An industrial fire brigade needs a tracked firefighting robot with a water cannon, for fires that are too hot or too likely to collapse for crews. It is driven by radio, drags two hoses from the pump vehicle, and fires standing still. Operators must see the fire from above the cannon. They must switch between jet and fog remotely; foam equipment may be fitted by hand before a run. The robot must keep working in heat close to a fire. The brigade repairs its robots in its own workshop, with hand tools and a hoist, and wants worn running gear and batteries changed there.

| Need | Target or limit |
|---|---|
| Yearly volume | 200 |
| Stowed, foam equipment on | 2,400 long, 950 wide, 1,450 mm high at most |
| Mass, dry | 600 kg at most |
| Water supply | two hoses from behind, DN80 quick couplings, 10 bar |
| Flow | at least 35 L/s with 10 bar at the couplings |
| Throw, plain jet | at least 50 m |
| Hose drag | 3.5 kN |
| Speed, hoses slack | at least 1.3 m/s |
| Ground clearance | at least 70 mm |
| Aim | 40° to each side, level to 80° up, at least 5°/s |
| Fog cone | at least 90° |
| Raised camera | at least 1.55 m above ground |
| Further instruments beside the camera | 5 kg |
| Endurance | 1 h hard run, 3.3 kW mean |
| Charging | station's 48 V, 20 A chargers, 4 h at most |
| Protection | IP65 |

The designer's answer:

**What the jet and the hoses do to a 500 kg machine**

At 10 bar water leaves at √(2 × 10⁶ / 1,000) = 44.7 m/s. I size the nozzle for 40 L/s, so the recoil is 40 × 44.7 = 1.8 kN. The structure is meant to take twice that, 3.6 kN, for surges; a load test has to show it.

I plan on 500 kg. With the cannon 5° down and its pivot 650 mm up, the recoil tips the robot about its last road wheel with 1,245 Nm. That wheel is 329 mm behind the middle, so the weight resists with 500 × 9.81 × 0.329 = 1,610 Nm, if the centre of mass is central. A higher pivot or a larger flow would use up this margin. The recoil needs a grip of 1.8/4.9 = 0.37, and spring-applied motor brakes hold the tracks.

**Pulling hard in a narrow hull**

The tracks are 150 mm wide and the hull 470 mm. With a 25 mm gap on each side, that gives 820 mm overall. A motor in line with its reducer would need about 122 + 240 = 362 mm inside each wall, but half the hull's inside is 225 mm. So each motor lies lengthwise on a right-angle reducer.

A 7.7 Nm motor through 36:1 at 92 % gives about 255 Nm. On the sprocket's 124 mm pitch radius, two tracks pull 4.1 kN rated and 6.1 kN at peak. A 32:1 reducer would be faster, but would pull only 3.66 kN, 4 % above the hose drag, and track losses would use that up. The motor's 3,800 rpm gives 1.37 m/s. The drivers are capped at 380 Nm, because the motors' full peak would be about 430 Nm and the reducers are rated for 400 Nm.

The reducer doesn't carry the sprocket's overhung load. The shaft runs in two 6208 bearings in a steel cartridge on the hull wall. Peak pull plus standing tension, about 5 kN, loads the outer bearing with 5 × 95/36 = 13 kN, against a static rating near 19 kN. The heat-treated 42CrMo4 shaft is 35 mm thick in the reducer, where 380 Nm twists it at 45 MPa before the keyway's notch effect.

**Wheels that follow rubble**

Rigid wheels would be simpler, but each stone would shake the cameras and lift neighbouring wheels. Eight sprung arms carry twin wheels, with about 49 mm of upward travel. Each spring has 8 mm wire and five working coils, at 58 N/mm. It carries about 460 N at ride height. The trailing arms' springs reach 3.5 kN at the bump stop, where plain shear is about 910 MPa, or 1,120 MPa with the coil's curvature; the front ones reach about 2.1 kN. The wire's grade and its fatigue life must be settled before release. Threaded rings level the hull.

**Water above, electrics below**

A pipe through the hull would lower the deck, but a leak would reach the battery and drivers. The DN80 stainless pipe therefore runs above the gasketed lids, under a thin stainless deck. A mitred corner turns it up to the cannon within 59 mm; a short-radius DN80 elbow needs about 76 mm.

Two non-return flaps stop a burst hose from emptying the other. A valve in the collector's belly drains the water held behind them.

With the cannon level, a surge puts 3.6 × 0.328 = 1.2 kNm on the saddle. Its bolt rows are 84 mm apart, so each M10 bolt in the loaded pair takes about 7 kN. The load passes into the 12 mm top frame, not the deck sheet.

**Aiming with the recoil on both axes**

The waterway loops out to the right and returns, so that the jet's line crosses both the slew and elevation axes. A simpler offset elbow would make the recoil turn the cannon. The elevation drive then mainly lifts the barrel, about 75 Nm by estimate.

Spur gears would need a brake. A single-start worm with a 4.8° lead angle should hold by itself. An 8 Nm gearmotor through 64:1 gives 154 Nm even at 30 % efficiency, and 64 rpm gives 6°/s. Water pushes each swivel apart with 10 bar on an 80 mm bore, 5.0 kN. Of its two ball bearings, the one held by the cover takes this thrust; together with the recoil, that is to be tested.

The bronze wheels are throated round the steel worms, so that the teeth bear along lines. A hob fed along the wheel's axis would cut the throat away, so the gaps are milled on five axes. Only the 30 gaps that one or other joint uses are cut. A dedicated, radially fed hob would be faster, but must be bought first.

**Jet, fog and foam from one nozzle**

A 72 mm baffle leaves a 4.2 mm ring gap, π × 74.4 × 4.2 = 980 mm². At a discharge factor of 0.9 it passes about 40 L/s. Water pushes the baffle with 4.1 kN; its M12 rod carries that at 48 MPa.

Changing baffles would need a person at the robot. Instead, a 750 N actuator slides a sleeve 25 mm: forward it straightens the sheet into a jet, and back it frees a 110° fog. The foam barrel plugs on by a bayonet and must come off for the wide fog.

**Seeing over the cannon**

A fixed mast can't meet both the 1.45 m stowed limit and the 1.55 m camera height. A screw lifts the head by 540 mm, from a lens height of 1,224 to 1,764 mm. The mast stands on the left because the water pipe fills the middle.

A 0.9 Nm motor on a Tr16 × 4 screw gives about 480 N at 34 %. Even 15 kg of moving load needs only 147 N plus friction. The acetal shoes have 0.6 mm of total play in the aluminium column, since acetal grows more in heat.

**Making 200 a year**

Hull and arms are laser-cut steel plate, welded: S235 for the hull, S355 for the running gear. Holes that need threads or fits are finished afterwards. Pins, hubs, wheels and the swivels' journals and covers are turned.

The collector, riser, return bend and outlet elbow are sand-cast in A356. Their 8 mm arm wall sees only 1 × 38/8 = 4.8 MPa from pressure; casting and machining need the thickness. The riser and return bend part in different planes, so they are cast separately and welded. The windowed foam cone and thin camera head are investment-cast.

**Power and cables**

A 48 V, 80 Ah pack holds 3.84 kWh. The track drives' current passes a 100 A fuse, an isolator and a contactor that the stop button opens. Four glands lead cables out of the hull. The cannon's cables pass its slew joint in a free loop, and the head's cable hangs in a trough beside the mast.

**Building it and mending it**

The hull is welded first, then takes its running gear and drives, the electrical tray, battery and lids. Pipe, deck, collector, cannon and mast follow; the bonnet closes the front.

The bonnet comes off first for service. With the cannon raised and turned aside, the 48 kg battery then lifts through the front hatch. Hand holes reach the board and drivers. An endless track goes on from the side, with the tensioner back and the outer wheels off. Its guide horns can't pass the sprocket's disc, so the sprocket comes off too and goes on with the track. The price is poor access to the track drives: the rear lid carries the mast and lies under the water pipe.

**Check against the brief**

- Stowed size: met, about 2,140 × 820 × 1,304 mm over couplings, barrel and aerials, within 2,400 × 950 × 1,450 mm.
- Mass: 506 kg estimated with the 80 Ah pack, though the sums above keep to 500 kg; to be weighed.
- Supply: met, two DN80 couplings; the 10 bar waterway is to be pressure-tested.
- Flow: to be tested. 35 L/s needs 7.9 bar at the nozzle, leaving 2.1 bar for losses, which I have yet to add up.
- Throw: about 65 m estimated; to be tested.
- Hose drag: to be tested. Rated pull is about 17 % above 3.5 kN before track losses, and the ground must give a grip of 0.71. Wet concrete may not. Battery current also limits this pull to about 0.9 m/s. If wet concrete fails the test, ballast up to 600 kg cuts the grip needed to 0.59.
- Speed: 1.37 m/s by gearing; to be tested with track losses and a low battery.
- Clearance: met standing, 78 mm under the tow eyes against the 70 mm asked. With all springs at their bump stops, about 29 mm is left.
- Aim: range met (40° each way and level to 80° are needed), 45° each way and −5° to 90°. The 6°/s is to be tested under water pressure.
- Fog: 110° by geometry, without the foam barrel; to be tested.
- Camera height: met, 1,764 mm for a limit of 1,550 mm. The 5 kg load is within the lift's force; sway is to be tested.
- Endurance: to be tested. A 70 Ah pack would leave only 2 % spare when new, and at 90 % capacity it would last 55 minutes. The 80 Ah pack is about 6 kg heavier but in a case no larger, as hatch and fuses leave at most 10 mm around it; whether the cells fit is to be checked. At 90 % capacity it lasts 0.9 × 3.84/3.3 = 1.05 h, and at 3.3/3.84 = 86 % it must be changed.
- Charging: 69/20 = 3.4 h after an hour's hard run; the taper at the end is to be tested. From flat to full the pack would take 4 h, before any taper, which misses the limit. While the pack is new, its protection board is therefore set to stop charging at 95 %: 76/20 = 3.8 h from flat, for a run of 0.95 × 3.84/3.3 = 1.1 h.
- IP65: to be tested.
- Heat: to be tested. A sprinkler wets the robot with about 1.2 L/s, but the sealed hull also keeps its own heat; how warm the drivers and battery get in an hour has to be calculated first.
- Workshop repair: met for wheels, though the inner ones need their arm or post off; slow for the drives. Changing a track, and hoisting the battery past the cannon, are to be tested.
- Volume: the chosen processes suit 200 a year; not costed.

Three weak spots remain. A sustained surge to 3.6 kN would lift the front. A relief valve on the collector, opening at 11 bar and fully open a tenth higher, must hold the tipping moment to about 1.21 × 1,245 = 1,510 Nm. That is only 6 % under the weight's 1,610 Nm, and a centre of mass 20 mm further back would use it up, so the valve's size has to be worked out and the centre of mass measured. Vibration may make the worms creep; if they do so in a test under the full jet, both gearmotors need spring-applied brakes. The gasketed lids are no flame paths, so I claim no rating for explosive gas, although several bought fittings are flameproof. The robot's manual and rating plate therefore bar it from such gas, and the head's gas sensor warns the operator to back out well below the explosive limit. Heavy vapours can pass beneath it, so a second sensor must sit low on the hull. A place safe from rubble and spray has to be worked out for it, and so has its wiring, as the control board's bus pins are all taken. An automatic cut-off would strand the robot beside the fire with its sprinkler shut.

I have yet to put the relief valve and the second gas sensor into the model below. Both hold up its release.

design.py (build123d, millimetres) builds the pieces and their assembly, and ends with product, the parts list, where each made piece names the folder of its shop programs. Its other words: bodies: what moves as one, the first standing still; joins: how the copies of a body hold; joints: a tree, each at 0 in the pose drawn; stops: copies that meet at the end of a range; loops: pins that close a linkage; couples: gears, screws, belts and cables; springs: their two ends; order: each copy with the way it comes from, and how far; show: about six seconds of the product at work; yearly: how many are made in a year; spec: the ratings, loads, sizes and flows of such a product; drives: what moves each axis; tools: tool points with their payload; harnesses: wires and cables with their ends, holds and runs, cut to length. Part 1 of 5:

FILE: design.py
"""Tracked firefighting and reconnaissance robot with a water and foam monitor. x forward, y left, z up."""

from collections import defaultdict
from contextlib import contextmanager
from math import acos, asin, atan, atan2, ceil, cos, degrees, dist, hypot, pi, radians, sin, sqrt, tan

from build123d import *


X, Y, Z = Vector(1, 0, 0), Vector(0, 1, 0), Vector(0, 0, 1)
ON_BASE = (Align.CENTER, Align.CENTER, Align.MIN)
COARSE = {3: 0.5, 4: 0.7, 5: 0.8, 6: 1, 8: 1.25, 10: 1.5, 12: 1.75, 16: 2}
G_HALF, G_HALF_PITCH = 20.955, 1.814  # G1/2 pipe thread, ISO 228
G_HOSE, G_HOSE_PITCH = 75.184, 2.309  # G2 1/2 pipe thread, ISO 228
BORE_GRIP, SMALL_BORE_GRIP, SHAFT_GRIP = 0.02, 0.01, 0.01  # interference at bearing seats: N7, M7 and k5
BORE_PLAY = 0.02  # an outer ring that slides into its seat: H7

# Hull
HULL_HALF, WALL, BELLY_T, FRAME_T, LID_T = 235, 10, 6, 12, 8
INSIDE = HULL_HALF - WALL
STERN_X, BOW_X, SHELF_X, BELLY_Z, HULL_TOP = -656, 570, -560, 120, 322
CHIN_X, CHIN_Z, HULL_ROLL = 440, 215, 48
FLOOR = BELLY_Z + BELLY_T
REAR_HATCH, FRONT_HATCH, HATCH_HALF, LID_LAP = (-530, -30), (150, 476), 195, 28
GASKET_T, GASKET_SET = 2, 1.6
LID_TOP = HULL_TOP + GASKET_SET + LID_T
HAND_HOLES, HAND_HOLE, COVER_LAP, COVER_T = [(-120, s * 120) for s in (-1, 1)], (150, 116), 18, 5  # over the board and the drivers
HULL_GLANDS = {"monitor": (20, 150), "mast": (95, 150), "right": (20, -150), "front": (95, -150)}
STOP_AT, STOP_D = (-608, -183), 40
PANEL_Z, PANEL_T, PANEL_Y, PANEL_H = 221, 2, (-205, 150), 80
PANEL_HOLES = {"isolator": (112, 0, 22.5), "start": (42, 17, 16.5), "pilot": (42, -17, 16.5), "charge": (-128, 0, 36.5)}
PANEL_SCREWS = [(y, z) for y in (-195, -10, 141) for z in (-31, 31)]
PANEL_BREATHERS = [(13, -6), (-41, -6)]
RATING_Y, RATING_PITCH = 180, 40
TOW_X, TOW_Y = -570, 85

# Deck
DECK_Z, DECK_T, DECK_HALF, SHOULDER_Z, SKIRT_Z = 465, 2, 180, 402, 322.5
TAIL_X, TAIL_RIDGE, NOSE_RIDGE, NOSE_X = -578, -370, 434, 510
DECK_SCREW_X, DECK_SCREW_Z = (-440, -30, 318, 368, 418), 346
AERIAL_X, AERIAL_Y = -522, 165
TAIL_SLOPE = degrees(atan2(DECK_Z - SHOULDER_Z, TAIL_RIDGE - TAIL_X))
LAMP_Y, SONAR_Y, LAMP_Z = 170, 85, 364
SLEW_LEAD_AT = (115, -155)
DECK_SEAM, SEAM_GAP, DECK_PANEL_X, DECK_PANEL, LEDGE, LEDGE_T = 160, 0.5, -128, (156, 344), (30, 340), 5

# Running gear
TRACK_Y, TRACK_W, CARCASS, TREAD, HORN, LINKS = 335, 150, 15, 12, 24, 50
SPROCKET_AT, SPROCKET_TEETH, SPROCKET_ROOT, SPROCKET_T = (-540, 220), 13, 116.5, 15
WHEEL_D, TYRE_T, IDLER_D, ROLLER_D = 120, 8, 144, 80
WHEEL_Z = CARCASS + TREAD + WHEEL_D / 2
IDLER_AT, ROLLER_X, ROLLER_Z = (565, 284), (-214, 64), 388
STATION_PITCH = 242
PIVOTS = [(-226 + k * STATION_PITCH, 232) for k in range(3)]
FRONT_PIVOT = (347, 193)
DAMPER_L, REBOUND = 165, 2
# From the pivot: wheel, damper lug and its root; the damper's lean from +x; swing to the bump stop, and its sense about y
TRAILING = dict(wheel=(-103, WHEEL_Z - PIVOTS[0][1]), lug=(-128, -78), root=(-97, -137), lean=92, bump=22, sense=1)
LEADING = dict(wheel=(127, WHEEL_Z - FRONT_PIVOT[1]), lug=(65, 54), root=(55, -45), lean=155.5, bump=20, sense=-1)
STATIONS = [(p, TRAILING) for p in PIVOTS] + [(FRONT_PIVOT, LEADING)]
SIDE_T, ARM_T, HUB_D, BOSS_D = 12, 20, 85, 60
SIDE_FACE = HULL_HALF + SIDE_T
SIDE_BOLTS = [(-385, 205), (-300, 285), (-150, 205), (-45, 285), (90, 205), (195, 285), (295, 180), (440, 195)]
HUB_Y, HUB_L, PIN_L = 295, 86, 123
PIVOT_CAP_PCD, WHEEL_CAP_PCD, CAP_SEAT, NUT_SEAT, TWIN_IN, TWIN_OUT = 66, 56, 60, 47, 33, 65
BRACKET_Z, BRACKET_T, POST_W, POST_SCREW, LIFTER_X = 292, 20, 44, 11, -38
TENSION_X, TENSION_BOLTS, JACK_X, JACK_Y = 468, [(x, z) for x in (-43, 17) for z in (-39, 39)], 385, 280
# 58 N/mm: 460 N at ride height, 3.5 kN at the bump stop
SPRING_WIRE, SPRING_D, SPRING_SEATS, SPRING_FREE, SPRING_COILS = 8, 60, (23, 142), 127, 5
SPRING_SPIGOT, DAMPER_THREAD = SPRING_D - 2 * SPRING_WIRE - 0.6, 36  # M36 x 1.5, so that the ring passes over the damper's eye

# Track drive
DRIVE_RATIO, CARTRIDGE_PCD, CARTRIDGE_PILOT, PILOT_L, MOTOR_PCD = 36, 125, 90, 14, 145
MOTOR_AXIS, MOTOR_FACE, MOTOR_L, MOTOR_FRAME = -77, 92, 240, 130
DRIVE_RESTS = [(SPROCKET_AT[0], 140), (-330, HULL_HALF + MOTOR_AXIS)]  # under the reducer and under the motor
DRIVE_KEYS = {"reducer": (10, 8, 70, -75, 12.5), "sprocket": (12, 8, 50, 101, 15)}  # DIN 6885: width, height, length, middle, floor

# Waterway
PIPE_D, PIPE_WALL, PIPE_Z = 88.9, 3, 395
INLET_X, INLET_T, COLLECTOR_FLANGE_T = -588, 10, 10
INLET_BOLTS, INLET_EARS = [(y, z) for y in (-56, 56) for z in (-56, 64)], [(y, -32) for y in (-86, 86)]
COLLECTOR_D, COLLECTOR_BORE, BRANCH_BORE, INLET_GASKET_BORE = 132, 80, 79, 90
BRANCH_ROOT, BRANCH_L, SPLAY, DROOP, DROOP_ROLL = (30, 30), 110, 12, 22, 20
SOCKET_D, SOCKET_L, SOCKET_OD, SOCKET_SCREW = 84, 28, 100, 10
SOCKET_MOUTH, SOCKET_MOUTH_L, SOCKET_LEAD = 86, 15, 0.8  # the O-ring passes the screw holes freely, then meets a 30 degree lead-in
INLET_L, FLAP_SEAT, FLAP_T, FLAP_CURL, FLAP_PIN = 70, 30, 3, 3.1, 28.5
SWIVEL_KNEE, SWIVEL_L = 26, 88

# Monitor
SLEW_X, SLEW_Z, ELEV_X, ELEV_Z, ELEVATION = 60, 472, 227, 650, 13
SLEW_RANGE, ELEV_RANGE = 45, (-5, 90)  # below -5 the aiming camera would meet the deck
SADDLE_T, SADDLE_BOLTS, GUSSET_Y, DECK_FLANGE_T = 10, [(x, y) for x in (-42, 42) for y in (-86, 86)], 50, 22
SWIVEL_D, SWIVEL_H, SWIVEL_PILOT, COVER_TOP, SLEW_EXTRA, SEAL_BORE, SEAL_RELIEF = 166, 56, 104, 70, 26, 80, 93
SWIVEL_PCD, SWIVEL_ANGLES = 150, (28, 152, 235, 305)
MODULE, WORM_TEETH, WORM_D, WORM_L, WHEEL_FACE, BACKLASH = 2, 64, 24, 44, 18, 0.15
LEAD_ANGLE = degrees(atan(MODULE / WORM_D))
WORM_LEAD = pi * MODULE / cos(radians(LEAD_ANGLE))
WORM_Y, WORM_Z, WORM_BOX, WORM_BOX_Y, WORM_SHOULDER, ADAPTER_PCD = 76.3, 34, 58, 98, 46, 40
RISER_R, ARM_D, CAST_WALL, OUTLET_Y, OUTLET_R, OUTLET_L = 70, 92, 8, 64, 52, 125
NECK_FLANGE_D, NECK_FLANGE_T, NECK_PCD, NECK_PILOT_L = 132, 8, 104, 10  # the journals are screwed to the castings
NECK_FOOT = COVER_TOP + 4 + NECK_FLANGE_T  # the screws' heads turn between cover and flange
RISER_Z, NECK_Y = SLEW_Z + NECK_FOOT + SLEW_EXTRA, OUTLET_Y + NECK_FOOT
STALK_Y, STALK_Z, STALK_BOSS, CLIP_Y, CLIP_Z, CLIP_BOSS = -114, 706, 34, 58, 622, 22
# Along the barrel, from the elevation axis
RING_S, RING_T, SLEEVE_S, YOKE_S, COLLAR_S, CONE_S, BARREL_S, MOUTH_S = 200, 20, 285, 338, 415, 440, 597, 932
SPIDER_T, SLEEVE_STROKE, ROD_H, RING_TOP, RING_BOTTOM, RING_HALF, EAR_Y = 12, 25, 88, 70, 62, 58, 37  # spider
GUIDE_S, GUIDE_T, LIP_S, LIP_D, LIP_ANGLE, BAFFLE_D, JET_GAP = 345, 10, 407, 97, 55, 72, 4.2
GROOVE_DEPTH, RING_SEAT, YOKE_SEAT, COLLAR_SEAT, CONE_SEAT = 2, 95.9, 115.9, 133.9, 141.9
BARREL_D, BARREL_T, RIM_D, RIM_SCREW, WINDOWS, WINDOW_Z, WINDOW_ANGLE = 232, 1.5, 260, 8, 6, (70, 138), 45

# Mast
MAST_X, MAST_Y, SLIDER_X, MAST_STROKE, MAST_LEAD = -324, 172, -388, 540, 4
FOOT_Z, FOOT_T, COLUMN_W, COLUMN_TOP, MAST_CAP_T, SLIDER_W, SLIDER_TOP = 467, 15, 60, 1110, 20, 40, 1152
FOOT_TOP = FOOT_Z + FOOT_T
PEDESTAL_AT, PEDESTAL, PEDESTAL_T = (32, -12), (120, 80), 10  # from the lead screw
FOOT_BOLTS = [(-16, -41), (32, -41), (79, -41), (79, 16)]
COLUMN_SCREWS, MAST_MOTOR_PCD = [(x, y) for x in (-24, 24) for y in (-24, 24)], 35
CARRIAGE_Z, CARRIAGE_H, SHOE_T, SLIDER_BOLTS, SHOE_SCREWS = 496, 62, 8, (11, 51), [(12, 12), (-12, -12)]
RAIL_Z, RAIL_L, RAIL_SCREWS, GLIDER_H, GLIDER_SCREWS = 562, 580, range(20, 580, 135), 11, (5, 15)  # the slider's top guide
TROUGH_REAR, TROUGH_SIDE, TROUGH_T, TROUGH_SCREWS = -94, 98, 2, (-70, 20)
TROUGH_W, TROUGH_LIP, TROUGH_REAR_SCREWS, LIP_SCREW_X, LIP_SCREWS = 50, 20, (66, 85), -83, range(619, 1100, 143)
REST_T, REST_SCREWS, FOOT_EDGE_SCREWS = 10, [(x, y) for x in (-20, 20) for y in (-40, 40)], (-32, 20)
SLIDER_CLIPS, COLUMN_CLIPS = (620, 860, 1080), (880,)
HEAD_X, HEAD_Z, HEAD_L, HEAD_W, HEAD_H, HEAD_FLOOR, LENS_Z, BEZEL_PCD = -327, 1170, 210, 96, 102, 6, 52, 68
HEAD_SCREWS = [(x, y) for x in (-55, 55) for y in (-40, 40)]
NECK_SCREWS = [(x, y) for x in (-31, 31) for y in (-14, 14)]

# Electrics
BOSS_H, TRAY_T, TRAY_X, TRAY_HALF, FAN_X, FAN_Z = 14, 4, (-185, 85), 188, -235, 205
TRAY_TOP = FLOOR + BOSS_H + TRAY_T
TRAY_SCREWS = [(x, y) for x in (-174, -45) for y in (-87, 87)]
BATTERY_X, BATTERY = 347, (244, 370, 188)  # wholly under the front hatch, with a bay behind it for its plugs and the fuses
BATTERY_FEET = [(x, y) for x in (-85, 55) for y in (-173, 173)]
BOARD_X, BOARD, BOARD_T, BOARD_LIFT = -105, (140, 150), 1.6, 8
BOARD_SCREWS = [(x, y) for x in (-65, 0, 65) for y in (-70, 70)]
# Units on the tray: middle, size, and half the distance of their two screws along x
TRAY_UNITS = {
    "right driver": ((-100, -142), (130, 80, 50), 71),
    "left driver": ((-100, 142), (130, 80, 50), 71),
    "contactor": ((35, -58), (54, 54, 62), 34),
    "bus bar": ((35, -9), (76, 24, 34), 43),
    "converter": ((35, 50), (64, 74, 32), 38),
    "radio": ((35, 138), (70, 84, 30), 41),
}
# Units on floor bosses in the battery's bay, turned to lie along y
BAY_UNITS = {"fuse": ((186, -125), (84, 60, 30), 50), "charge guard": ((186, 125), (84, 60, 30), 50)}
UNITS = TRAY_UNITS | BAY_UNITS
# Studs and sockets on top of the units, from their middles
DRIVER_PORTS = {"U": (-42, -22, "ring M5"), "V": (-42, 0, "ring M5"), "W": (-42, 22, "ring M5"), "feedback": (-12, 0, "Micro-Fit 2x6"), "bus": (6, 0, "JST XH 4"), "plus": (50, 0, "ring M6"), "minus": (28, 0, "ring M6")}
PORTS = {
    "right driver": DRIVER_PORTS,
    "left driver": DRIVER_PORTS,
    "contactor": {"in": (0, -15, "ring M8"), "out": (0, 15, "ring M8"), "coil": (19, 0, "Micro-Fit 2x1")},
    "fuse": {"in": (28, -16, "ring M8"), "out": (28, 16, "ring M8"), "small in": (-4, 16, "ring M6"), "small out": (-28, 16, "ring M5")},
    "charge guard": {"socket": (-24, 12, "XT90")},
    "bus bar": {"battery": (28, 0, "ring M8"), "converter": (9, 0, "ring M5"), "left driver": (-9, 0, "ring M6"), "right driver": (-28, 0, "ring M6")},
    "converter": {"in": (20, 0, "XT60"), "out": (-20, 0, "XT30")},
    "radio": {"board": (-24, -24, "Micro-Fit 2x4"), "control": (22, -28, "SMA"), "video": (22, 28, "SMA")},
    "gas sensor": {"mast": (12, 6, "Micro-Fit 2x3"), "rear": (-14, 12, "JST GH 4"), "front": (-14, -12, "JST GH 4")},
}
SOCKET_MOUTHS = {  # the plug across and along its row, and how far it goes in
    "Micro-Fit 2x1": (6.9, 3.9, 6), "Micro-Fit 2x3": (6.9, 9.9, 6), "Micro-Fit 2x4": (6.9, 12.9, 6), "Micro-Fit 2x6": (6.9, 18.9, 6),
    "JST XH 3": (5.7, 9.8, 5), "JST XH 4": (5.7, 12.3, 5), "JST GH 4": (4.2, 6.2, 3), "XT30": (5.2, 10.2, 6), "XT60": (8.2, 15.5, 8), "XT90": (10.3, 21.2, 10), "SB175": (25, 54, 22),
}
BATTERY_PORTS = {"power": (-20, 135, "SB175"), "bus": (40, 150, "JST XH 3"), "charge": (100, 150, "XT90")}  # y and z on its rear face
STUD_BOSS, ROUND_SOCKET = 4, 8


# ---------------------------------------------------------------- Features that many pieces share


def polar(r, angle, centre=(0, 0)):
    return centre[0] + r * cos(radians(angle)), centre[1] + r * sin(radians(angle))


def bolt_circle(pcd, count, start=45):
    return [polar(pcd / 2, start + k * 360 / count) for k in range(count)]


def level(points, z):
    return [(x, y, z) for x, y in points]


def plus(a, b):
    return a[0] + b[0], a[1] + b[1]


def turned_outline(profile):
    """Rows (diameter, z, edge) as points (radius, z, radius of the arc that ends there). A positive edge is a chamfer, a negative one a round."""
    corners, points = [Vector(row[0] / 2, row[1]) for row in profile], []
    for k, (row, corner) in enumerate(zip(profile, corners)):
        if len(row) == 2:
            points.append((corner.X, corner.Y, 0))
            continue
        back, on = (corners[k - 1] - corner).normalized(), (corners[(k + 1) % len(corners)] - corner).normalized()
        leg = row[2] if row[2] > 0 else -row[2] / tan(acos(back.dot(on)) / 2)
        a, b = corner + back * leg, corner + on * leg
        points += [(a.X, a.Y, 0), (b.X, b.Y, 0 if row[2] > 0 else row[2] * (-1 if back.cross(on).Z > 0 else 1))]
    return points


def half_section(profile):
    """The sketch that a round piece is revolved from, about z."""
    points = turned_outline(profile)
    with BuildSketch(Plane.XZ) as section:
        with BuildLine():
            for a, b in zip(points, points[1:] + points[:1]):
                RadiusArc(a[:2], b[:2], b[2]) if b[2] else Line(a[:2], b[:2])
        make_face()
    return section.sketch


def ring_profile(bore, outside, length, edge=0.5, start=0):
    return [(bore, start, edge), (outside, start, edge), (outside, start + length, edge), (bore, start + length, edge)]


def groove(d, root, z, width):
    """Rows for a groove round a turned piece, with its middle at z."""
    return [(d, z - width / 2), (root, z - width / 2), (root, z + width / 2), (d, z + width / 2)]


def screw_groove(d, z, screw):
    """It takes the tips of set screws."""
    return groove(d, d - 2 * GROOVE_DEPTH, z, screw + 0.2)


def rounded(points, radius):
    """A polygon with its corners rounded."""
    with BuildSketch() as outline:
        with BuildLine():
            Polyline(*points, close=True)
        make_face()
        if radius:
            fillet(outline.vertices(), radius)
    face = outline.face()
    return face if face.normal_at().Z > 0 else -face


def wrap(circles):
    """The outline of a belt round circles (centre, radius), listed counter-clockwise."""
    leave = [degrees(atan2(b[1] - a[1], b[0] - a[0]) - acos((r - s) / dist(a, b))) for (a, r), (b, s) in zip(circles, circles[1:] + circles[:1])]
    with BuildSketch() as outline:
        with BuildLine():
            for k, (centre, r) in enumerate(circles):
                after, s = circles[(k + 1) % len(circles)]
                middle = leave[k - 1] + (leave[k] - leave[k - 1]) % 360 / 2
                ThreePointArc(polar(r, leave[k - 1], centre), polar(r, middle, centre), polar(r, leave[k], centre))
                Line(polar(r, leave[k], centre), polar(s, leave[k], after))
        make_face()
    return outline.face()


def drilled(d, depth, along, points, **more):
    return [dict(at=tuple(p), along=tuple(along), d=d, depth=depth, **more) for p in points]


def reamed(d, depth, along, points, **more):
    return drilled(round(d - 0.2, 1), depth, along, points, ream=d, **more)


def tapped(d, depth, along, points, blind=False, pitch=None):
    pitch = pitch or COARSE[d]
    core = round((d - pitch) * 4) / 4 if d > 12 else round(d - pitch + 0.01, 1)
    return drilled(core, depth + 3 * pitch * blind, along, points, tap=d, tap_depth=depth, pitch=pitch, blind=blind)


def radial(kind, d, depth, r, z, angles, **more):
    """Holes that point at the z axis from radius r."""
    return [hole for a in angles for hole in kind(d, depth, (*polar(-1, a), 0), [(*polar(r, a), z)], **more)]


def drill(holes):
    """Cuts a hole table into the piece being built; threads stand at their major diameter."""
    cuts = defaultdict(list)
    for hole in holes:
        mouth = Plane(hole["at"], z_dir=hole["along"]).location
        cuts[hole.get("ream", hole["d"]), hole["depth"], hole.get("tap"), hole.get("tap_depth"), hole.get("countersink")].append(mouth)
    for (d, depth, thread, thread_depth, sink), mouths in cuts.items():
        with Locations(*mouths):
            Cylinder(d / 2, depth, align=ON_BASE, mode=Mode.SUBTRACT)
            if thread:
                Cylinder(thread / 2, thread_depth, align=ON_BASE, mode=Mode.SUBTRACT)
            if sink:
                Cone(sink / 2, d / 2, (sink - d) / 2, align=ON_BASE, mode=Mode.SUBTRACT)


def rod(d, start, along, length, mode=Mode.ADD):
    """A cylinder on the piece being built."""
    with Locations(Plane(start, z_dir=along).location):
        Cylinder(d / 2, length, align=ON_BASE, mode=mode)


def block(xs, ys, zs, mode=Mode.ADD):
    """A box between two values of each coordinate, on the piece being built."""
    with Locations((sum(xs) / 2, sum(ys) / 2, sum(zs) / 2)):
        Box(abs(xs[1] - xs[0]), abs(ys[1] - ys[0]), abs(zs[1] - zs[0]), mode=mode)


def keyseat(width, height, length, middle, floor):
    """A round-ended keyseat on the +x side of a shaft along z."""
    with BuildSketch(Plane((floor, 0, middle), x_dir=Z, z_dir=X)) as seat:
        SlotOverall(length, width)
    extrude(seat.sketch, height, mode=Mode.SUBTRACT)


def turned(profile, holes=()):
    with BuildPart() as piece:
        revolve(half_section(profile), Axis.Z)
        drill(holes)
    return piece.part


def plate(flat, thickness, holes=()):
    with BuildPart() as piece:
        extrude(flat, thickness, dir=Z)
        drill(holes)
    return piece.part


def disc(d, holes, hole_d):
    with BuildSketch() as flat:
        Circle(d / 2)
        with Locations(*holes):
            Circle(hole_d / 2, mode=Mode.SUBTRACT)
    return flat.sketch


class Folding:
    """A sheet bent along parallel lines, from the corners of its underside. In the flat, x runs across the bends; leg k is measured from origin[k]."""

    def __init__(self, corners, thickness, radius):
        self.thickness, self.bends, self.origin = thickness, [], [0]
        k = 0.38 if radius <= thickness else 0.43 if radius <= 3 * thickness else 0.5
        for a, b, c in zip(corners, corners[1:], corners[2:]):
            angle = (degrees(atan2(c[1] - b[1], c[0] - b[0]) - atan2(b[1] - a[1], b[0] - a[0])) + 180) % 360 - 180
            setback = (radius + thickness * (angle > 0)) * tan(radians(abs(angle)) / 2)
            start = self.origin[-1] + dist(a, b) - setback
            end = start + radians(abs(angle)) * (radius + k * thickness)
            self.bends.append(dict(start=start, end=end, angle=angle, radius=radius, k=k))
            self.origin.append(end - setback)
        self.length = self.origin[-1] + dist(*corners[-2:])


def fold(flat, thickness, bends):
    """Adds the legs and bends of a flat blank to the piece being built."""
    leg, edge, reach = Location(), flat.bounding_box().min.X, flat.bounding_box().max.X
    for bend in [*bends, dict(start=reach)]:
        start = bend["start"]
        if start - edge > 0.01:
            for face in (flat & Pos((edge + start) / 2, 0) * Face.make_rect(start - edge, 5000)).faces():
                add(leg * Solid.extrude(face, Z * thickness))
        if "end" in bend:
            edge, up = bend["end"], bend["angle"] > 0
            centre = Vector(start, 0, thickness + bend["radius"] if up else -bend["radius"])
            for strip in (flat & Pos((start + edge) / 2, 0) * Face.make_rect(0.01, 5000)).faces():
                span = strip.bounding_box()
                section = Face.make_rect(span.size.Y, thickness, Plane((start, span.center().Y, thickness / 2), x_dir=Y, z_dir=X))
                add(leg * Solid.revolve(section, abs(bend["angle"]), Axis(centre, -Y if up else Y)))
            leg = leg * Pos(centre) * Rot(0, -bend["angle"], 0) * Pos(-centre) * Pos(start - edge, 0)


def folded(flat, folding, holes=()):
    with BuildPart() as piece:
        fold(flat, folding.thickness, folding.bends)
        drill(holes)
    return piece.part


# ---------------------------------------------------------------- Hull and deck

HULL_SECTION = [(STERN_X, HULL_TOP), (STERN_X, BELLY_Z), (CHIN_X, BELLY_Z), (BOW_X, CHIN_Z)]
CARTRIDGE_BOLTS = bolt_circle(CARTRIDGE_PCD, 6, 30)
HULL_SIDE_HOLES = tapped(10, WALL, -Z, level(SIDE_BOLTS, WALL))


def hull_side_flat():
    with BuildSketch() as flat:
        Polygon(*HULL_SECTION, (BOW_X, HULL_TOP), align=None)
        fillet([v for v in flat.vertices() if v.X < 0 or v.Y < HULL_TOP - 1], HULL_ROLL + BELLY_T)
        with Locations(SPROCKET_AT):
            Circle(CARTRIDGE_PILOT / 2 + 0.15, mode=Mode.SUBTRACT)
            with Locations(*CARTRIDGE_BOLTS):
                Circle(5.5, mode=Mode.SUBTRACT)
    return flat.sketch


def make_hull_side():
    return plate(hull_side_flat(), WALL, HULL_SIDE_HOLES)


BELLY = Folding([(SHELF_X, HULL_TOP), *HULL_SECTION, (BOW_X, HULL_TOP - FRAME_T)], BELLY_T, HULL_ROLL)
RATING_SCREWS = [(RATING_Y + s * RATING_PITCH / 2, 0) for s in (-1, 1)]
BELLY_HOLES = [
    *tapped(5, BELLY_T, -X, [(SHELF_X - STERN_X, y, HULL_TOP - PANEL_Z - z) for y, z in PANEL_SCREWS]),
    *tapped(3, BELLY_T, -X, [(SHELF_X - STERN_X, y, HULL_TOP - PANEL_Z - z) for y, z in RATING_SCREWS]),
    *tapped(12, BELLY_T, -X, [(SHELF_X - STERN_X, y, HULL_TOP - PANEL_Z - z) for y, z in PANEL_BREATHERS], pitch=1),
    *drilled(STOP_D, 22, Z, [(SHELF_X - STOP_AT[0], STOP_AT[1], 0)]),
]


def belly_flat():
    with BuildSketch() as flat:
        Rectangle(BELLY.length, 2 * INSIDE, align=(Align.MIN, Align.CENTER))
        for y, z, d in PANEL_HOLES.values():
            with Locations((BELLY.origin[1] + HULL_TOP - PANEL_Z - z, y)):
                Circle(d / 2, mode=Mode.SUBTRACT)
    return flat.sketch


def make_belly():
    return folded(belly_flat(), BELLY, BELLY_HOLES)


def lid_screws(hatch):
    x0, x1, y = hatch[0] - LID_LAP / 2, hatch[1] + LID_LAP / 2, HATCH_HALF + LID_LAP / 2
    spaces = round((x1 - x0) / 95)
    return [(x0 + (x1 - x0) * k / spaces, s * y) for k in range(spaces + 1) for s in (-1, 1)] + [(x, k * y / 2) for x in (x0, x1) for k in (-1, 0, 1)]


TOP_FRAME_HOLES = [
    *tapped(8, FRAME_T, -Z, level(lid_screws(REAR_HATCH) + lid_screws(FRONT_HATCH), FRAME_T)),
    *tapped(10, FRAME_T, -Z, [(SLEW_X + x, y, FRAME_T) for x, y in SADDLE_BOLTS]),
    *tapped(25, FRAME_T, -Z, level(HULL_GLANDS.values(), FRAME_T), pitch=1.5),
]


def top_frame_flat():
    with BuildSketch() as flat:
        with Locations((SHELF_X, 0)):
            Rectangle(BOW_X - SHELF_X, 2 * INSIDE, align=(Align.MIN, Align.CENTER))
        for x0, x1 in (REAR_HATCH, FRONT_HATCH):
            with Locations(((x0 + x1) / 2, 0)):
                RectangleRounded(x1 - x0, 2 * HATCH_HALF, 10, mode=Mode.SUBTRACT)
    return flat.sketch


def make_top_frame():
    return plate(top_frame_flat(), FRAME_T, TOP_FRAME_HOLES)


def lid_flat(hatch, gasket=False):
    with BuildSketch() as flat:
        with Locations((sum(hatch) / 2, 0)):
            RectangleRounded(hatch[1] - hatch[0] + 2 * LID_LAP, 2 * (HATCH_HALF + LID_LAP), 14)
            if gasket:
                RectangleRounded(hatch[1] - hatch[0], 2 * HATCH_HALF, 10, mode=Mode.SUBTRACT)
        with Locations(*lid_screws(hatch)):
            Circle(4.5, mode=Mode.SUBTRACT)
    return flat.sketch


COVER_SCREWS = [(i * (HAND_HOLE[0] + COVER_LAP) / 2, k * (HAND_HOLE[1] + COVER_LAP) / 2) for i in (-1, 0, 1) for k in (-1, 0, 1) if i or k]
REAR_LID_HOLES = tapped(6, LID_T, -Z, level([plus(hole, screw) for hole in HAND_HOLES for screw in COVER_SCREWS], LID_T))


def rear_lid_flat():
    with BuildSketch() as flat:
        add(lid_flat(REAR_HATCH))
        with Locations(*HAND_HOLES):
            RectangleRounded(*HAND_HOLE, 10, mode=Mode.SUBTRACT)
    return flat.sketch


def make_rear_lid():
    return plate(rear_lid_flat(), LID_T, REAR_LID_HOLES)


def service_cover_flat(gasket=False):
    with BuildSketch() as flat:
        RectangleRounded(*[size + 2 * COVER_LAP for size in HAND_HOLE], 9)
        if gasket:
            RectangleRounded(*HAND_HOLE, 10, mode=Mode.SUBTRACT)
        with Locations(*COVER_SCREWS):
            Circle(3.3, mode=Mode.SUBTRACT)
    return flat.sketch


def make_service_cover():
    return plate(service_cover_flat(), COVER_T)


def make_service_gasket():
    return plate(service_cover_flat(gasket=True), GASKET_T)


def make_front_lid():
    return plate(lid_flat(FRONT_HATCH), LID_T)


def make_rear_gasket():
    return plate(lid_flat(REAR_HATCH, gasket=True), GASKET_T)


def make_front_gasket():
    return plate(lid_flat(FRONT_HATCH, gasket=True), GASKET_T)


DECK_LUG_T = WALL - DECK_T
DECK_LUG_HOLES = tapped(6, DECK_LUG_T, -Z, [(0, DECK_SCREW_Z - HULL_TOP, DECK_LUG_T)])


def deck_lug_flat():
    with BuildSketch() as flat:
        Rectangle(30, 36, align=(Align.CENTER, Align.MIN))
        fillet(flat.vertices().group_by(Axis.Y)[-1], 8)
    return flat.sketch


def make_deck_lug():
    return plate(deck_lug_flat(), DECK_LUG_T, DECK_LUG_HOLES)


def tow_eye_flat():
    with BuildSketch() as flat:
        Polygon((-30, 0), (-21, -42), (21, -42), (30, 0), align=None)
        fillet(flat.vertices().group_by(Axis.Y)[0], 20)
        with Locations((0, -20)):
            Circle(9, mode=Mode.SUBTRACT)
    return flat.sketch


def make_tow_eye():
    return plate(tow_eye_flat(), WALL)


FLOOR_BOSS = [(0, 0), (20, 0, 0.5), (20, BOSS_H, 0.5), (0, BOSS_H)]
FLOOR_BOSS_HOLES = tapped(6, BOSS_H, -Z, [(0, 0, BOSS_H)])


def make_floor_boss():
    return turned(FLOOR_BOSS, FLOOR_BOSS_HOLES)


def drive_rest_flat():
    """Motor and reducer lie on two of these, in line with the cartridge, while their screws are out."""
    with BuildSketch() as flat:
        Rectangle(50, SPROCKET_AT[1] - MOTOR_FRAME / 2 - FLOOR - 0.4, align=(Align.CENTER, Align.MIN))
        chamfer(flat.vertices().group_by(Axis.Y)[-1], 4)
    return flat.sketch


def make_drive_rest():
    return plate(drive_rest_flat(), WALL)


STOP_H = 72
STOP_COLUMN = [(33, -20, 0.5), (STOP_D - 0.2, -20, 0.5), (STOP_D - 0.2, STOP_H, 1), (0, STOP_H), (0, STOP_H - 8), (33, STOP_H - 8)]
STOP_COLUMN_HOLES = tapped(22, 8, -Z, [(0, 0, STOP_H)], pitch=1.5)


def make_stop_column():
    return turned(STOP_COLUMN, STOP_COLUMN_HOLES)


def rear_plate_flat():
    with BuildSketch() as flat:
        with Locations((sum(PANEL_Y) / 2, 0)):
            RectangleRounded(PANEL_Y[1] - PANEL_Y[0], PANEL_H, 5)
        for y, z, d in [*PANEL_HOLES.values(), *level(PANEL_SCREWS, 5.5), *level(PANEL_BREATHERS, 12.5)]:
            with Locations((y, z)):
                Circle(d / 2, mode=Mode.SUBTRACT)
    return flat.sketch


def make_rear_plate():
    return plate(rear_plate_flat(), PANEL_T)


def make_rear_plate_gasket():
    return plate(rear_plate_flat(), GASKET_T)


def rating_plate_flat():
    with BuildSketch() as flat:
        RectangleRounded(54, 36, 2)
        with GridLocations(RATING_PITCH, 0, 2, 1):
            Circle(1.7, mode=Mode.SUBTRACT)
    return flat.sketch


def make_rating_plate():
    return plate(rating_plate_flat(), PANEL_T)


DECK_SECTION = [(HULL_HALF, SKIRT_Z), (HULL_HALF, SHOULDER_Z), (DECK_HALF, DECK_Z)]
DECK = Folding(DECK_SECTION + [(-y, z) for y, z in reversed(DECK_SECTION)], DECK_T, DECK_T)


def deck_blank(end, ridge, seam):
    """From the seam to the tail or to the nose, with the holes in both skirts."""
    low, high = DECK.bends[:2]
    edge = [(0, seam), (0, end), (low["end"], end), (high["start"], ridge)]
    with BuildSketch() as flat:
        add(rounded(edge + [(DECK.length - u, x) for u, x in reversed(edge)], 0))
        with Locations(*[(u, x) for u in (DECK_SCREW_Z - SKIRT_Z, DECK.length - DECK_SCREW_Z + SKIRT_Z) for x in DECK_SCREW_X if (x - seam) * (x - end) < 0]):
            Circle(3.5, mode=Mode.SUBTRACT)
    return flat.sketch


def bonnet_flat():
    return deck_blank(NOSE_X, NOSE_RIDGE, DECK_SEAM + SEAM_GAP)


def make_bonnet():
    return folded(bonnet_flat(), DECK)


DECK_PANEL_T, DECK_PANEL_INSET, DECK_PANEL_ROW = 3, 8, (-150, 0, 150)
DECK_PANEL_SCREWS = [(s * (DECK_PANEL[0] / 2 - DECK_PANEL_INSET), y) for s in (-1, 1) for y in DECK_PANEL_ROW]
DECK_PANEL_HOLES = drilled(3.4, DECK_PANEL_T, -Z, level(DECK_PANEL_SCREWS, DECK_PANEL_T), countersink=6.9)
PANEL_LEDGE_HOLES = tapped(3, LEDGE_T, -Z, [(DECK_PANEL_INSET, y, LEDGE_T) for y in DECK_PANEL_ROW])


def deck_panel_flat():
    with BuildSketch() as flat:
        RectangleRounded(*[size - 2 * SEAM_GAP for size in DECK_PANEL], 6)
        with Locations((0, DECK_PANEL[1] / 2)):
            RectangleRounded(36, 36, 10, mode=Mode.SUBTRACT)  # finger notch
    return flat.sketch


def make_deck_panel():
    return plate(deck_panel_flat(), DECK_PANEL_T, DECK_PANEL_HOLES)


def panel_ledge_flat():
    with BuildSketch() as flat:
        RectangleRounded(*LEDGE, 3)
    return flat.sketch


def make_panel_ledge():
    return plate(panel_ledge_flat(), LEDGE_T, PANEL_LEDGE_HOLES)


def deck_cover_flat():
    middle = DECK.length / 2
    with BuildSketch() as flat:
        add(deck_blank(TAIL_X, TAIL_RIDGE, DECK_SEAM))
        with Locations((middle, DECK_PANEL_X)):
            RectangleRounded(*reversed(DECK_PANEL), 6, mode=Mode.SUBTRACT)
        with Locations((middle, SLEW_X)):
            Circle(SWIVEL_D / 2 + 2, mode=Mode.SUBTRACT)
        with Locations((middle + MAST_Y + PEDESTAL_AT[1] + 7, MAST_X + PEDESTAL_AT[0])):
            RectangleRounded(PEDESTAL[1] + 18, PEDESTAL[0] + 4, 4, mode=Mode.SUBTRACT)
        for (x, y), d in ((HULL_GLANDS["monitor"], 22), (SLEW_LEAD_AT, 12)):
            with Locations((middle + y, x)):
                Circle(d / 2, mode=Mode.SUBTRACT)
    return flat.sketch


def make_deck_cover():
    return folded(deck_cover_flat(), DECK)


TAIL = Folding([(TAIL_RIDGE, DECK_Z), (TAIL_X, SHOULDER_Z), (TAIL_X, SKIRT_Z)], DECK_T, DECK_T)
NOSE = Folding([(-NOSE_RIDGE, DECK_Z), (-NOSE_X, SHOULDER_Z), (-NOSE_X, SKIRT_Z)], DECK_T, DECK_T)
AERIAL_DOWN_SLOPE = (TAIL_RIDGE - AERIAL_X) / cos(radians(TAIL_SLOPE))


def end_panel_outline(folding):
    """It lies between the deck's shoulders and skirts, with a gap for the weld."""
    bend, inset = folding.bends[0], DECK_T + 0.2
    skirt, corner = HULL_HALF - inset, HULL_HALF - inset - 1.3
    edge = [(DECK_T * cos(radians(bend["angle"])) + 0.1, DECK_HALF - inset), (bend["start"], corner), (bend["end"], corner), (bend["end"] + 3, skirt), (folding.length, skirt)]
    return rounded([(u, -v) for u, v in edge] + edge[::-1], 0)


def tail_panel_flat():
    corner, half = TAIL.bends[0]["start"], PIPE_D / 2 + 2.5
    notch = [(TAIL.length + 40, half), (corner - 30, half), (corner - 146, 27)]
    with BuildSketch() as flat:
        add(end_panel_outline(TAIL))
        add(rounded(notch + [(u, -v) for u, v in reversed(notch)], 24), mode=Mode.SUBTRACT)
        with Locations(*[(AERIAL_DOWN_SLOPE, s * AERIAL_Y) for s in (-1, 1)]):
            Circle(6.2, mode=Mode.SUBTRACT)
        with Locations(*[(TAIL.origin[1] + SHOULDER_Z - PIPE_Z - z, y) for y, z in INLET_EARS]):
            Circle(8.75 / 2, mode=Mode.SUBTRACT)
    return flat.sketch


def make_tail_panel():
    return folded(tail_panel_flat(), TAIL)


def nose_panel_flat():
    with BuildSketch() as flat:
        add(end_panel_outline(NOSE))
        with Locations(*[(NOSE.origin[1] + SHOULDER_Z - LAMP_Z, y) for y in (-LAMP_Y, -SONAR_Y, 0, SONAR_Y, LAMP_Y)]):
            Circle(8.2, mode=Mode.SUBTRACT)
    return flat.sketch


def make_nose_panel():
    return folded(nose_panel_flat(), NOSE)


TRAY = Folding([(-TRAY_X[1], 0), (-FAN_X, 0), (-FAN_X, 115)], TRAY_T, 6)
FAN_SCREWS = [(a, b) for a in (-35.75, 35.75) for b in (-35.75, 35.75)]  # 80 mm fan
FAN_HEIGHT = FAN_Z - FLOOR - BOSS_H
TRAY_HOLES = [
    *tapped(4, TRAY_T, -Z, [(TRAY_X[1] - x - s * half, -y, TRAY_T) for (x, y), _, half in TRAY_UNITS.values() for s in (-1, 1)]),
    *tapped(3, TRAY_T, -Z, [(TRAY_X[1] - BOARD_X - x, y, TRAY_T) for x, y in BOARD_SCREWS]),
    *tapped(4, TRAY_T, -X, [(TRAY_X[1] - FAN_X, y, FAN_HEIGHT + z) for y, z in FAN_SCREWS]),
]


def tray_flat():
    edge = [(0, TRAY_HALF), (TRAY_X[1] - TRAY_X[0], TRAY_HALF), (TRAY_X[1] - TRAY_X[0], 48), (TRAY.length, 48)]
    with BuildSketch() as flat:
        add(rounded([(u, -v) for u, v in edge] + edge[::-1], 6))
        with Locations((TRAY.origin[1] + FAN_HEIGHT, 0)):
            Circle(37, mode=Mode.SUBTRACT)
        with Locations(*[(TRAY_X[1] - x, y) for x, y in TRAY_SCREWS]):
            Circle(3.5, mode=Mode.SUBTRACT)
    return flat.sketch


def make_tray():
    return folded(tray_flat(), TRAY, TRAY_HOLES)


def make_control_board():
    with BuildPart() as piece:
        with BuildSketch():
            Rectangle(*BOARD)
            with Locations(*BOARD_SCREWS):
                Circle(1.6, mode=Mode.SUBTRACT)
        extrude(amount=BOARD_T)
    return piece.part


# ---------------------------------------------------------------- Suspension


def damper_seat(pivot, arm):
    return polar(DAMPER_L, arm["lean"], plus(pivot, arm["lug"]))


def damper_travel(arm, swing):
    """How far the damper closes, and how far it tilts, when the arm swings up by that angle."""
    lug, seat = polar(hypot(*arm["lug"]), degrees(atan2(arm["lug"][1], arm["lug"][0])) - arm["sense"] * swing), damper_seat((0, 0), arm)
    return DAMPER_L - dist(lug, seat), arm["lean"] - degrees(atan2(seat[1] - lug[1], seat[0] - lug[0]))


TENSION_AT, JACK_AT = (TENSION_X, IDLER_AT[1]), (JACK_X, IDLER_AT[1])
SIDE_PLATE_HOLES = tapped(10, SIDE_T, -Z, level([plus(TENSION_AT, p) for p in TENSION_BOLTS], SIDE_T))
SIDE_WINDOWS = [(-320, 228), (-70, 228), (168, 228)]


def side_plate_flat():
    seats = [damper_seat(*station) for station in STATIONS]
    with BuildSketch() as flat:
        add(rounded([(-410, 182), (255, 182), (290, 150), (420, 150), (512, 215), (512, 338), (403, 338), (385, 320), (-410, 320)], 12))
        with Locations(*seats):
            Circle(24)
            Circle(10, mode=Mode.SUBTRACT)
        with Locations(JACK_AT):
            Circle(10, mode=Mode.SUBTRACT)
        with Locations(*[pivot for pivot, _ in STATIONS]):
            Circle(15, mode=Mode.SUBTRACT)
        with Locations(*SIDE_WINDOWS):
            Circle(12, mode=Mode.SUBTRACT)
        with Locations(*SIDE_BOLTS):
            Circle(5.5, mode=Mode.SUBTRACT)
    return flat.sketch


def make_side_plate():
    return plate(side_plate_flat(), SIDE_T, SIDE_PLATE_HOLES)


BUSH_FLANGE, BUSH_SHAFT = 3, 24.88  # a bush closes by 0.05 when it is pressed in
PIN_SHOULDER = HUB_Y - BUSH_FLANGE - SIDE_FACE
ARM_FACE = TRACK_Y - ARM_T / 2 - SIDE_FACE  # from the side plate to the arms' inner face
PIVOT_PIN = [(0, -11), (29.7, -11, 1), (29.7, 0), (50, 0), (50, PIN_SHOULDER, 1), (BUSH_SHAFT, PIN_SHOULDER), (BUSH_SHAFT, PIN_L, 1), (0, PIN_L)]
PIVOT_PIN_HOLES = tapped(10, 20, -Z, [(0, 0, PIN_L)], blind=True)


def make_pivot_pin():
    return turned(PIVOT_PIN, PIVOT_PIN_HOLES)


SEAT_L = ARM_FACE + ARM_T + 0.3
SEAT_NECK = [(30, ARM_FACE - 14), (26, ARM_FACE - 10), (26, ARM_FACE)]  # clears the shoulder of the damper's tube
DAMPER_SEAT = [(0, -11), (19.7, -11, 1), (19.7, 0), (30, 0), *SEAT_NECK, (13.94, ARM_FACE), (13.94, SEAT_L, 0.5), (0, SEAT_L)]
DAMPER_SEAT_HOLES = tapped(8, 17, -Z, [(0, 0, SEAT_L)], blind=True)


def make_damper_seat():
    return turned(DAMPER_SEAT, DAMPER_SEAT_HOLES)


JACK_POST = [(0, -11), (19.7, -11, 1), (19.7, 0), (30, 0), (30, 48, 1), (0, 48)]
JACK_POST_HOLES = tapped(12, 30, X, [(-15, 0, JACK_Y - SIDE_FACE)])


def make_jack_post():
    return turned(JACK_POST, JACK_POST_HOLES)


HUB_RECESS = SIDE_FACE + PIN_L - 0.2 - BUSH_FLANGE - HUB_Y
ARM_HUB = [(32, 0, 0.5), (HUB_D, 0, 2), (HUB_D, HUB_L, 0.5), (46, HUB_L, 0.5), (46, HUB_RECESS), (32, HUB_RECESS, 0.5)]
PIVOT_CAP_SCREWS = bolt_circle(PIVOT_CAP_PCD, 4, 0)
HUB_NIPPLE_Z, HUB_NIPPLE_ANGLE = 36, 45  # grease goes in between the bushes and leaves past the dirt seal
ARM_HUB_HOLES = [
    *tapped(6, 11, -Z, level(PIVOT_CAP_SCREWS, HUB_L), blind=True),
    *[dict(hole, depth=32) for hole in radial(tapped, 6, 8, HUB_D / 2, HUB_NIPPLE_Z, [HUB_NIPPLE_ANGLE], blind=True)],
]


def make_arm_hub():
    return turned(ARM_HUB, ARM_HUB_HOLES)


PIVOT_BUSH = [(25, -25, 0.5), (32.05, -25, 0.8), (32.05, 0), (42, 0), (42, BUSH_FLANGE, 0.5), (25, BUSH_FLANGE, 0.8)]


def make_pivot_bush():
    return turned(PIVOT_BUSH)


CAP_T, RETAINER_T = 3, 4
PIVOT_CAP, PIVOT_RETAINER = (HUB_D, PIVOT_CAP_SCREWS, 6.6), (40, [(0, 0)], 10.5)


def make_pivot_cap():
    return plate(disc(*PIVOT_CAP), CAP_T)


def make_pivot_retainer():
    return plate(disc(*PIVOT_RETAINER), RETAINER_T)


def arm_flat(arm):
    """Saddles at both ends take the hub and the bearing boss."""
    with BuildSketch() as flat:
        add(wrap([((0, 0), 31), (arm["wheel"], 23)]))
        add(wrap([(arm["root"], 24), (arm["lug"], 13)]))
        Circle(HUB_D / 2 + 0.1, mode=Mode.SUBTRACT)
        with Locations(arm["wheel"]):
            Circle(BOSS_D / 2 + 0.1, mode=Mode.SUBTRACT)
    return flat.sketch


def arm_holes(arm):
    return reamed(10, ARM_T, -Z, [(*arm["lug"], ARM_T)])


def make_trailing_arm():
    return plate(arm_flat(TRAILING), ARM_T, arm_holes(TRAILING))


def make_leading_arm():
    return plate(arm_flat(LEADING), ARM_T, arm_holes(LEADING))


# Two 6204 bearings, 20 x 47 x 14, on a live axle
BEARING_IN, BEARING_OUT, BOSS_BORE = 17, 31, 47 - BORE_GRIP
BEARING_BOSS = [
    (BOSS_BORE, -BEARING_OUT, 0.5), (BOSS_D, -BEARING_OUT, 1), (BOSS_D, BEARING_OUT, 1), (BOSS_BORE, BEARING_OUT, 0.5),
    (BOSS_BORE, BEARING_IN), (41, BEARING_IN), (41, -BEARING_IN), (BOSS_BORE, -BEARING_IN),
]


def make_bearing_boss():
    return turned(BEARING_BOSS)


AXLE_END = 58.5
AXLE = [(0, -55), (32, -55, 1), (32, -NUT_SEAT), (20, -NUT_SEAT), (20, AXLE_END, 1.2), (0, AXLE_END)]
AXLE_THREAD = dict(male=True, d=20, pitch=1, start=AXLE_END, end=43)
AXLE_HOLES = drilled(4, 5, Z, [(s * 11, 0, -55) for s in (-1, 1)], blind=True)  # for a pin spanner


def make_axle():
    return turned(AXLE, AXLE_HOLES)


AXLE_SLEEVE = ring_profile(20.1, BUSH_SHAFT, 2 * BEARING_IN, 0.3, -BEARING_IN)


def make_axle_sleeve():
    return turned(AXLE_SLEEVE)


WHEEL_CAP_SCREWS = bolt_circle(WHEEL_CAP_PCD, 4)
WHEEL_CAP = (72, WHEEL_CAP_SCREWS, 6.6)
WHEEL_HOLES = tapped(6, 15, -Z, level(WHEEL_CAP_SCREWS, CAP_SEAT), blind=True)
NUT_POCKET = [(44, CAP_SEAT, 0.5), (44, NUT_SEAT), (20.05, NUT_SEAT, 0.8)]


def wheel_profile(d, edge):
    hub = [(20.05, BEARING_OUT, 0.5), (28, BEARING_OUT), (28, TWIN_IN)]
    return hub + [(d, TWIN_IN, edge), (d, TWIN_OUT, edge), (d - 12, TWIN_OUT), (d - 20, CAP_SEAT)] + NUT_POCKET


ROAD_WHEEL = wheel_profile(WHEEL_D - 2 * TYRE_T, 1)
IDLER = wheel_profile(IDLER_D, -4)
ROLLER_BEARING = (20, 42, 16)  # 3004, double row
ROLLER_RACE, ROLLER_SEAT, ROLLER_SHOULDER = ROLLER_BEARING[2] / 2, ROLLER_BEARING[1] - BORE_GRIP, 37
ROLLER_RING, ROLLER_GROOVE_W = (37.2, 43.2, 0.8), 0.9  # the retaining ring that holds the bearing against the post's shoulder
RETURN_ROLLER = [(20.05, ROLLER_RACE, 0.5), (26, ROLLER_RACE), (26, TWIN_IN), (ROLLER_D, TWIN_IN, -3), (ROLLER_D, CAP_SEAT, -3)] + NUT_POCKET

def make_road_wheel():
    return turned(ROAD_WHEEL, WHEEL_HOLES)


def make_idler():
    return turned(IDLER, WHEEL_HOLES)


def make_return_roller():
    return turned(RETURN_ROLLER, WHEEL_HOLES)


def make_tyre():
    half, bore = (TWIN_OUT - TWIN_IN) / 2, WHEEL_D - 2 * TYRE_T
    return turned([(bore, -half), (WHEEL_D, -half, -4), (WHEEL_D, half, -4), (bore, half)])


def make_wheel_cap():
    return plate(disc(*WHEEL_CAP), CAP_T)


ROLLER_BRACKET_HOLES = [
    *tapped(8, 18, -Y, [(s * POST_SCREW, ARM_FACE, BRACKET_T / 2) for s in (-1, 1)], blind=True),
    *tapped(10, BRACKET_T, -Z, [(LIFTER_X, TRACK_Y - SIDE_FACE, BRACKET_T)]),
]


def roller_bracket_flat(stock=0):
    half = POST_W / 2
    return rounded([(-54, 0), (half, 0), (half, ARM_FACE + stock), (-half - 4, ARM_FACE + stock), (-half - 4, ARM_FACE + 24), (-54, ARM_FACE + 24)], 3.5)


def make_roller_bracket():
    return plate(roller_bracket_flat(), BRACKET_T, ROLLER_BRACKET_HOLES)


POST_SLOT_Z, POST_SLOT, POST_SHOULDER = BRACKET_Z + BRACKET_T / 2 - ROLLER_Z, (17, 9), -16


def roller_post_flat():
    half = POST_W / 2
    with BuildSketch() as flat:
        add(rounded([(-half, -104), (half, -104), (half, 0), (-50, 0), (-50, POST_SHOULDER), (-half, POST_SHOULDER)], 3))
        Circle(30)
        Circle(ROLLER_SHOULDER / 2, mode=Mode.SUBTRACT)
    return flat.sketch


def make_roller_post():
    with BuildPart() as piece:
        extrude(roller_post_flat(), ARM_T, dir=Z)
        rod(ROLLER_SEAT, (0, 0, ARM_T), -Z, ARM_T / 2 + ROLLER_RACE, Mode.SUBTRACT)
        rod(ROLLER_RING[1], (0, 0, ARM_T / 2 + ROLLER_RACE), Z, ROLLER_GROOVE_W, Mode.SUBTRACT)
        with BuildSketch():
            with Locations(*[(s * POST_SCREW, POST_SLOT_Z) for s in (-1, 1)]):
                SlotOverall(*POST_SLOT, rotation=90)
        extrude(amount=ARM_T, mode=Mode.SUBTRACT)
    return piece.part


def tension_plate_flat():
    with BuildSketch() as flat:
        with Locations((-13, 0)):
            RectangleRounded(114, 108, 8)
        Circle(15, mode=Mode.SUBTRACT)
        with Locations(*TENSION_BOLTS):
            SlotOverall(31, 11, mode=Mode.SUBTRACT)  # 10 mm each way
        with Locations((JACK_X - TENSION_X + 2, 0)):
            Circle(27, mode=Mode.SUBTRACT)
    return flat.sketch


def make_tension_plate():
    return plate(tension_plate_flat(), SIDE_T)


TENSION_POST_L = ARM_FACE - SIDE_T
TENSION_POST = [(0, -11), (29.7, -11, 1), (29.7, 0), (40, 0), (40, TENSION_POST_L), (23.7, TENSION_POST_L), (23.7, TENSION_POST_L + ARM_T, 1), (0, TENSION_POST_L + ARM_T)]


def make_tension_post():
    return turned(TENSION_POST)


def idler_arm_flat():
    boss = (IDLER_AT[0] - TENSION_X, 0)
    with BuildSketch() as flat:
        add(wrap([((0, 0), 26), (boss, 22)]))
        Circle(12, mode=Mode.SUBTRACT)
        with Locations(boss):
            Circle(BOSS_D / 2 + 0.1, mode=Mode.SUBTRACT)
    return flat.sketch


def make_idler_arm():
    return plate(idler_arm_flat(), ARM_T)


def make_coil_spring():
    with BuildPart() as piece:
        Cylinder(SPRING_D / 2, SPRING_SEATS[1] - SPRING_SEATS[0], align=ON_BASE)
        Hole(SPRING_D / 2 - SPRING_WIRE)
    return piece.part


PRELOAD_RING = [(DAMPER_THREAD, -7, 0.5), (SPRING_D, -7, 1), (SPRING_D, 0), (SPRING_SPIGOT, 0), (SPRING_SPIGOT, 4, 0.3), (DAMPER_THREAD, 4, 0.5)]
PRELOAD_THREAD = dict(male=False, d=DAMPER_THREAD, pitch=1.5, start=4, end=-7)
PRELOAD_RING_HOLES = radial(drilled, 3, 5, SPRING_D / 2, -3.5, range(0, 360, 90), blind=True)  # for a hook spanner


def make_preload_ring():
    return turned(PRELOAD_RING, PRELOAD_RING_HOLES)


# ---------------------------------------------------------------- Track drive

# z runs outward from the hull's side; the pilot passes the wall and centres the reducer. Two 6208 bearings, 40 x 80 x 18, and a 50 x 80 x 8 lip seal
DRIVE_BEARINGS, SEAL_Z, HUB_SEAT, HUB_END = (-4, 32), 53, 68, 135
CARTRIDGE_D, CARTRIDGE_LAND, CARTRIDGE_BORE, DRIVE_SEAT = 148, 102, 80 - BORE_GRIP, 40 + SHAFT_GRIP
CARTRIDGE = [
    (CARTRIDGE_BORE, -PILOT_L, 0.5), (CARTRIDGE_PILOT, -PILOT_L, 1), (CARTRIDGE_PILOT, 0), (CARTRIDGE_LAND, 0), (CARTRIDGE_LAND, GASKET_SET),
    (CARTRIDGE_D, GASKET_SET), (CARTRIDGE_D, 14, 1), (100, 14), (100, 62, 2),
    (CARTRIDGE_BORE, 62, 1), (CARTRIDGE_BORE, 32), (72, 32), (72, 14), (CARTRIDGE_BORE, 14),
]
CARTRIDGE_HOLES = drilled(11, 14, -Z, level(CARTRIDGE_BOLTS, 14))


def make_cartridge():
    return turned(CARTRIDGE, CARTRIDGE_HOLES)


def cartridge_gasket_flat():
    with BuildSketch() as flat:
        add(disc(CARTRIDGE_D, CARTRIDGE_BOLTS, 11))
        Circle(CARTRIDGE_LAND / 2 + 1, mode=Mode.SUBTRACT)
    return flat.sketch


def make_cartridge_gasket():
    return plate(cartridge_gasket_flat(), GASKET_T)


DRIVE_SHAFT = [
    (0, -125), (34.97, -125, 1), (34.97, -11), (DRIVE_SEAT, -11, 1),
    (DRIVE_SEAT, -5.85), (37.5, -5.85), (37.5, -4), (DRIVE_SEAT, -4),  # DIN 471 groove
    (DRIVE_SEAT, 50), (50, 50), (50, HUB_SEAT, 1.5), (39.95, HUB_SEAT), (39.95, HUB_END - 2, 1), (0, HUB_END - 2),
]
DRIVE_SHAFT_HOLES = tapped(12, 26, -Z, [(0, 0, HUB_END - 2)], blind=True)


def make_drive_shaft():
    with BuildPart() as piece:
        revolve(half_section(DRIVE_SHAFT), Axis.Z)
        for key in DRIVE_KEYS.values():
            keyseat(*key)
        drill(DRIVE_SHAFT_HOLES)
    return piece.part


SHAFT_SPACER = ring_profile(40.2, 49, 18, 0.3)


def make_shaft_spacer():
    return turned(SHAFT_SPACER)


SPROCKET_SEAT = TRACK_Y - SPROCKET_T / 2 - HULL_HALF
SPROCKET_HUB = [(40, HUB_SEAT, 1), (88, HUB_SEAT, 1), (88, SPROCKET_SEAT), (69.7, SPROCKET_SEAT), (69.7, HUB_END, 2), (40, HUB_END, 1)]
SPROCKET_KEYWAY = (12, 23.3)


def make_sprocket_hub():
    width, reach = SPROCKET_KEYWAY
    with BuildPart() as piece:
        revolve(half_section(SPROCKET_HUB), Axis.Z)
        block((0, reach), (-width / 2, width / 2), (HUB_SEAT, HUB_END), Mode.SUBTRACT)
    return piece.part


def sprocket_flat():
    tooth = rounded([(-8, -12.5), (CARCASS + 2, -5), (CARCASS + 2, 5), (-8, 12.5)], 3)
    with BuildSketch() as flat:
        Circle(SPROCKET_ROOT)
        with PolarLocations(SPROCKET_ROOT, SPROCKET_TEETH, 180):
            add(tooth)
        with PolarLocations(82, 6, 15):
            Circle(18, mode=Mode.SUBTRACT)
        Circle(35, mode=Mode.SUBTRACT)
    return flat.sketch


def make_sprocket():
    return plate(sprocket_flat(), SPROCKET_T)


END_PLATE, END_PLATE_T = (56, [(0, 0)], 13), 6


def make_shaft_end_plate():
    return plate(disc(*END_PLATE), END_PLATE_T)


def track_loop(offset):
    """The track's line, so far outside its running face."""
    wheels = [(plus(pivot, arm["wheel"]), WHEEL_D / 2) for pivot, arm in (STATIONS[0], STATIONS[-1])]
    rollers = [((x, ROLLER_Z), ROLLER_D / 2) for x in reversed(ROLLER_X)]
    return wrap([(centre, r + offset) for centre, r in [(SPROCKET_AT, SPROCKET_ROOT), *wheels, (IDLER_AT, IDLER_D / 2), *rollers]])
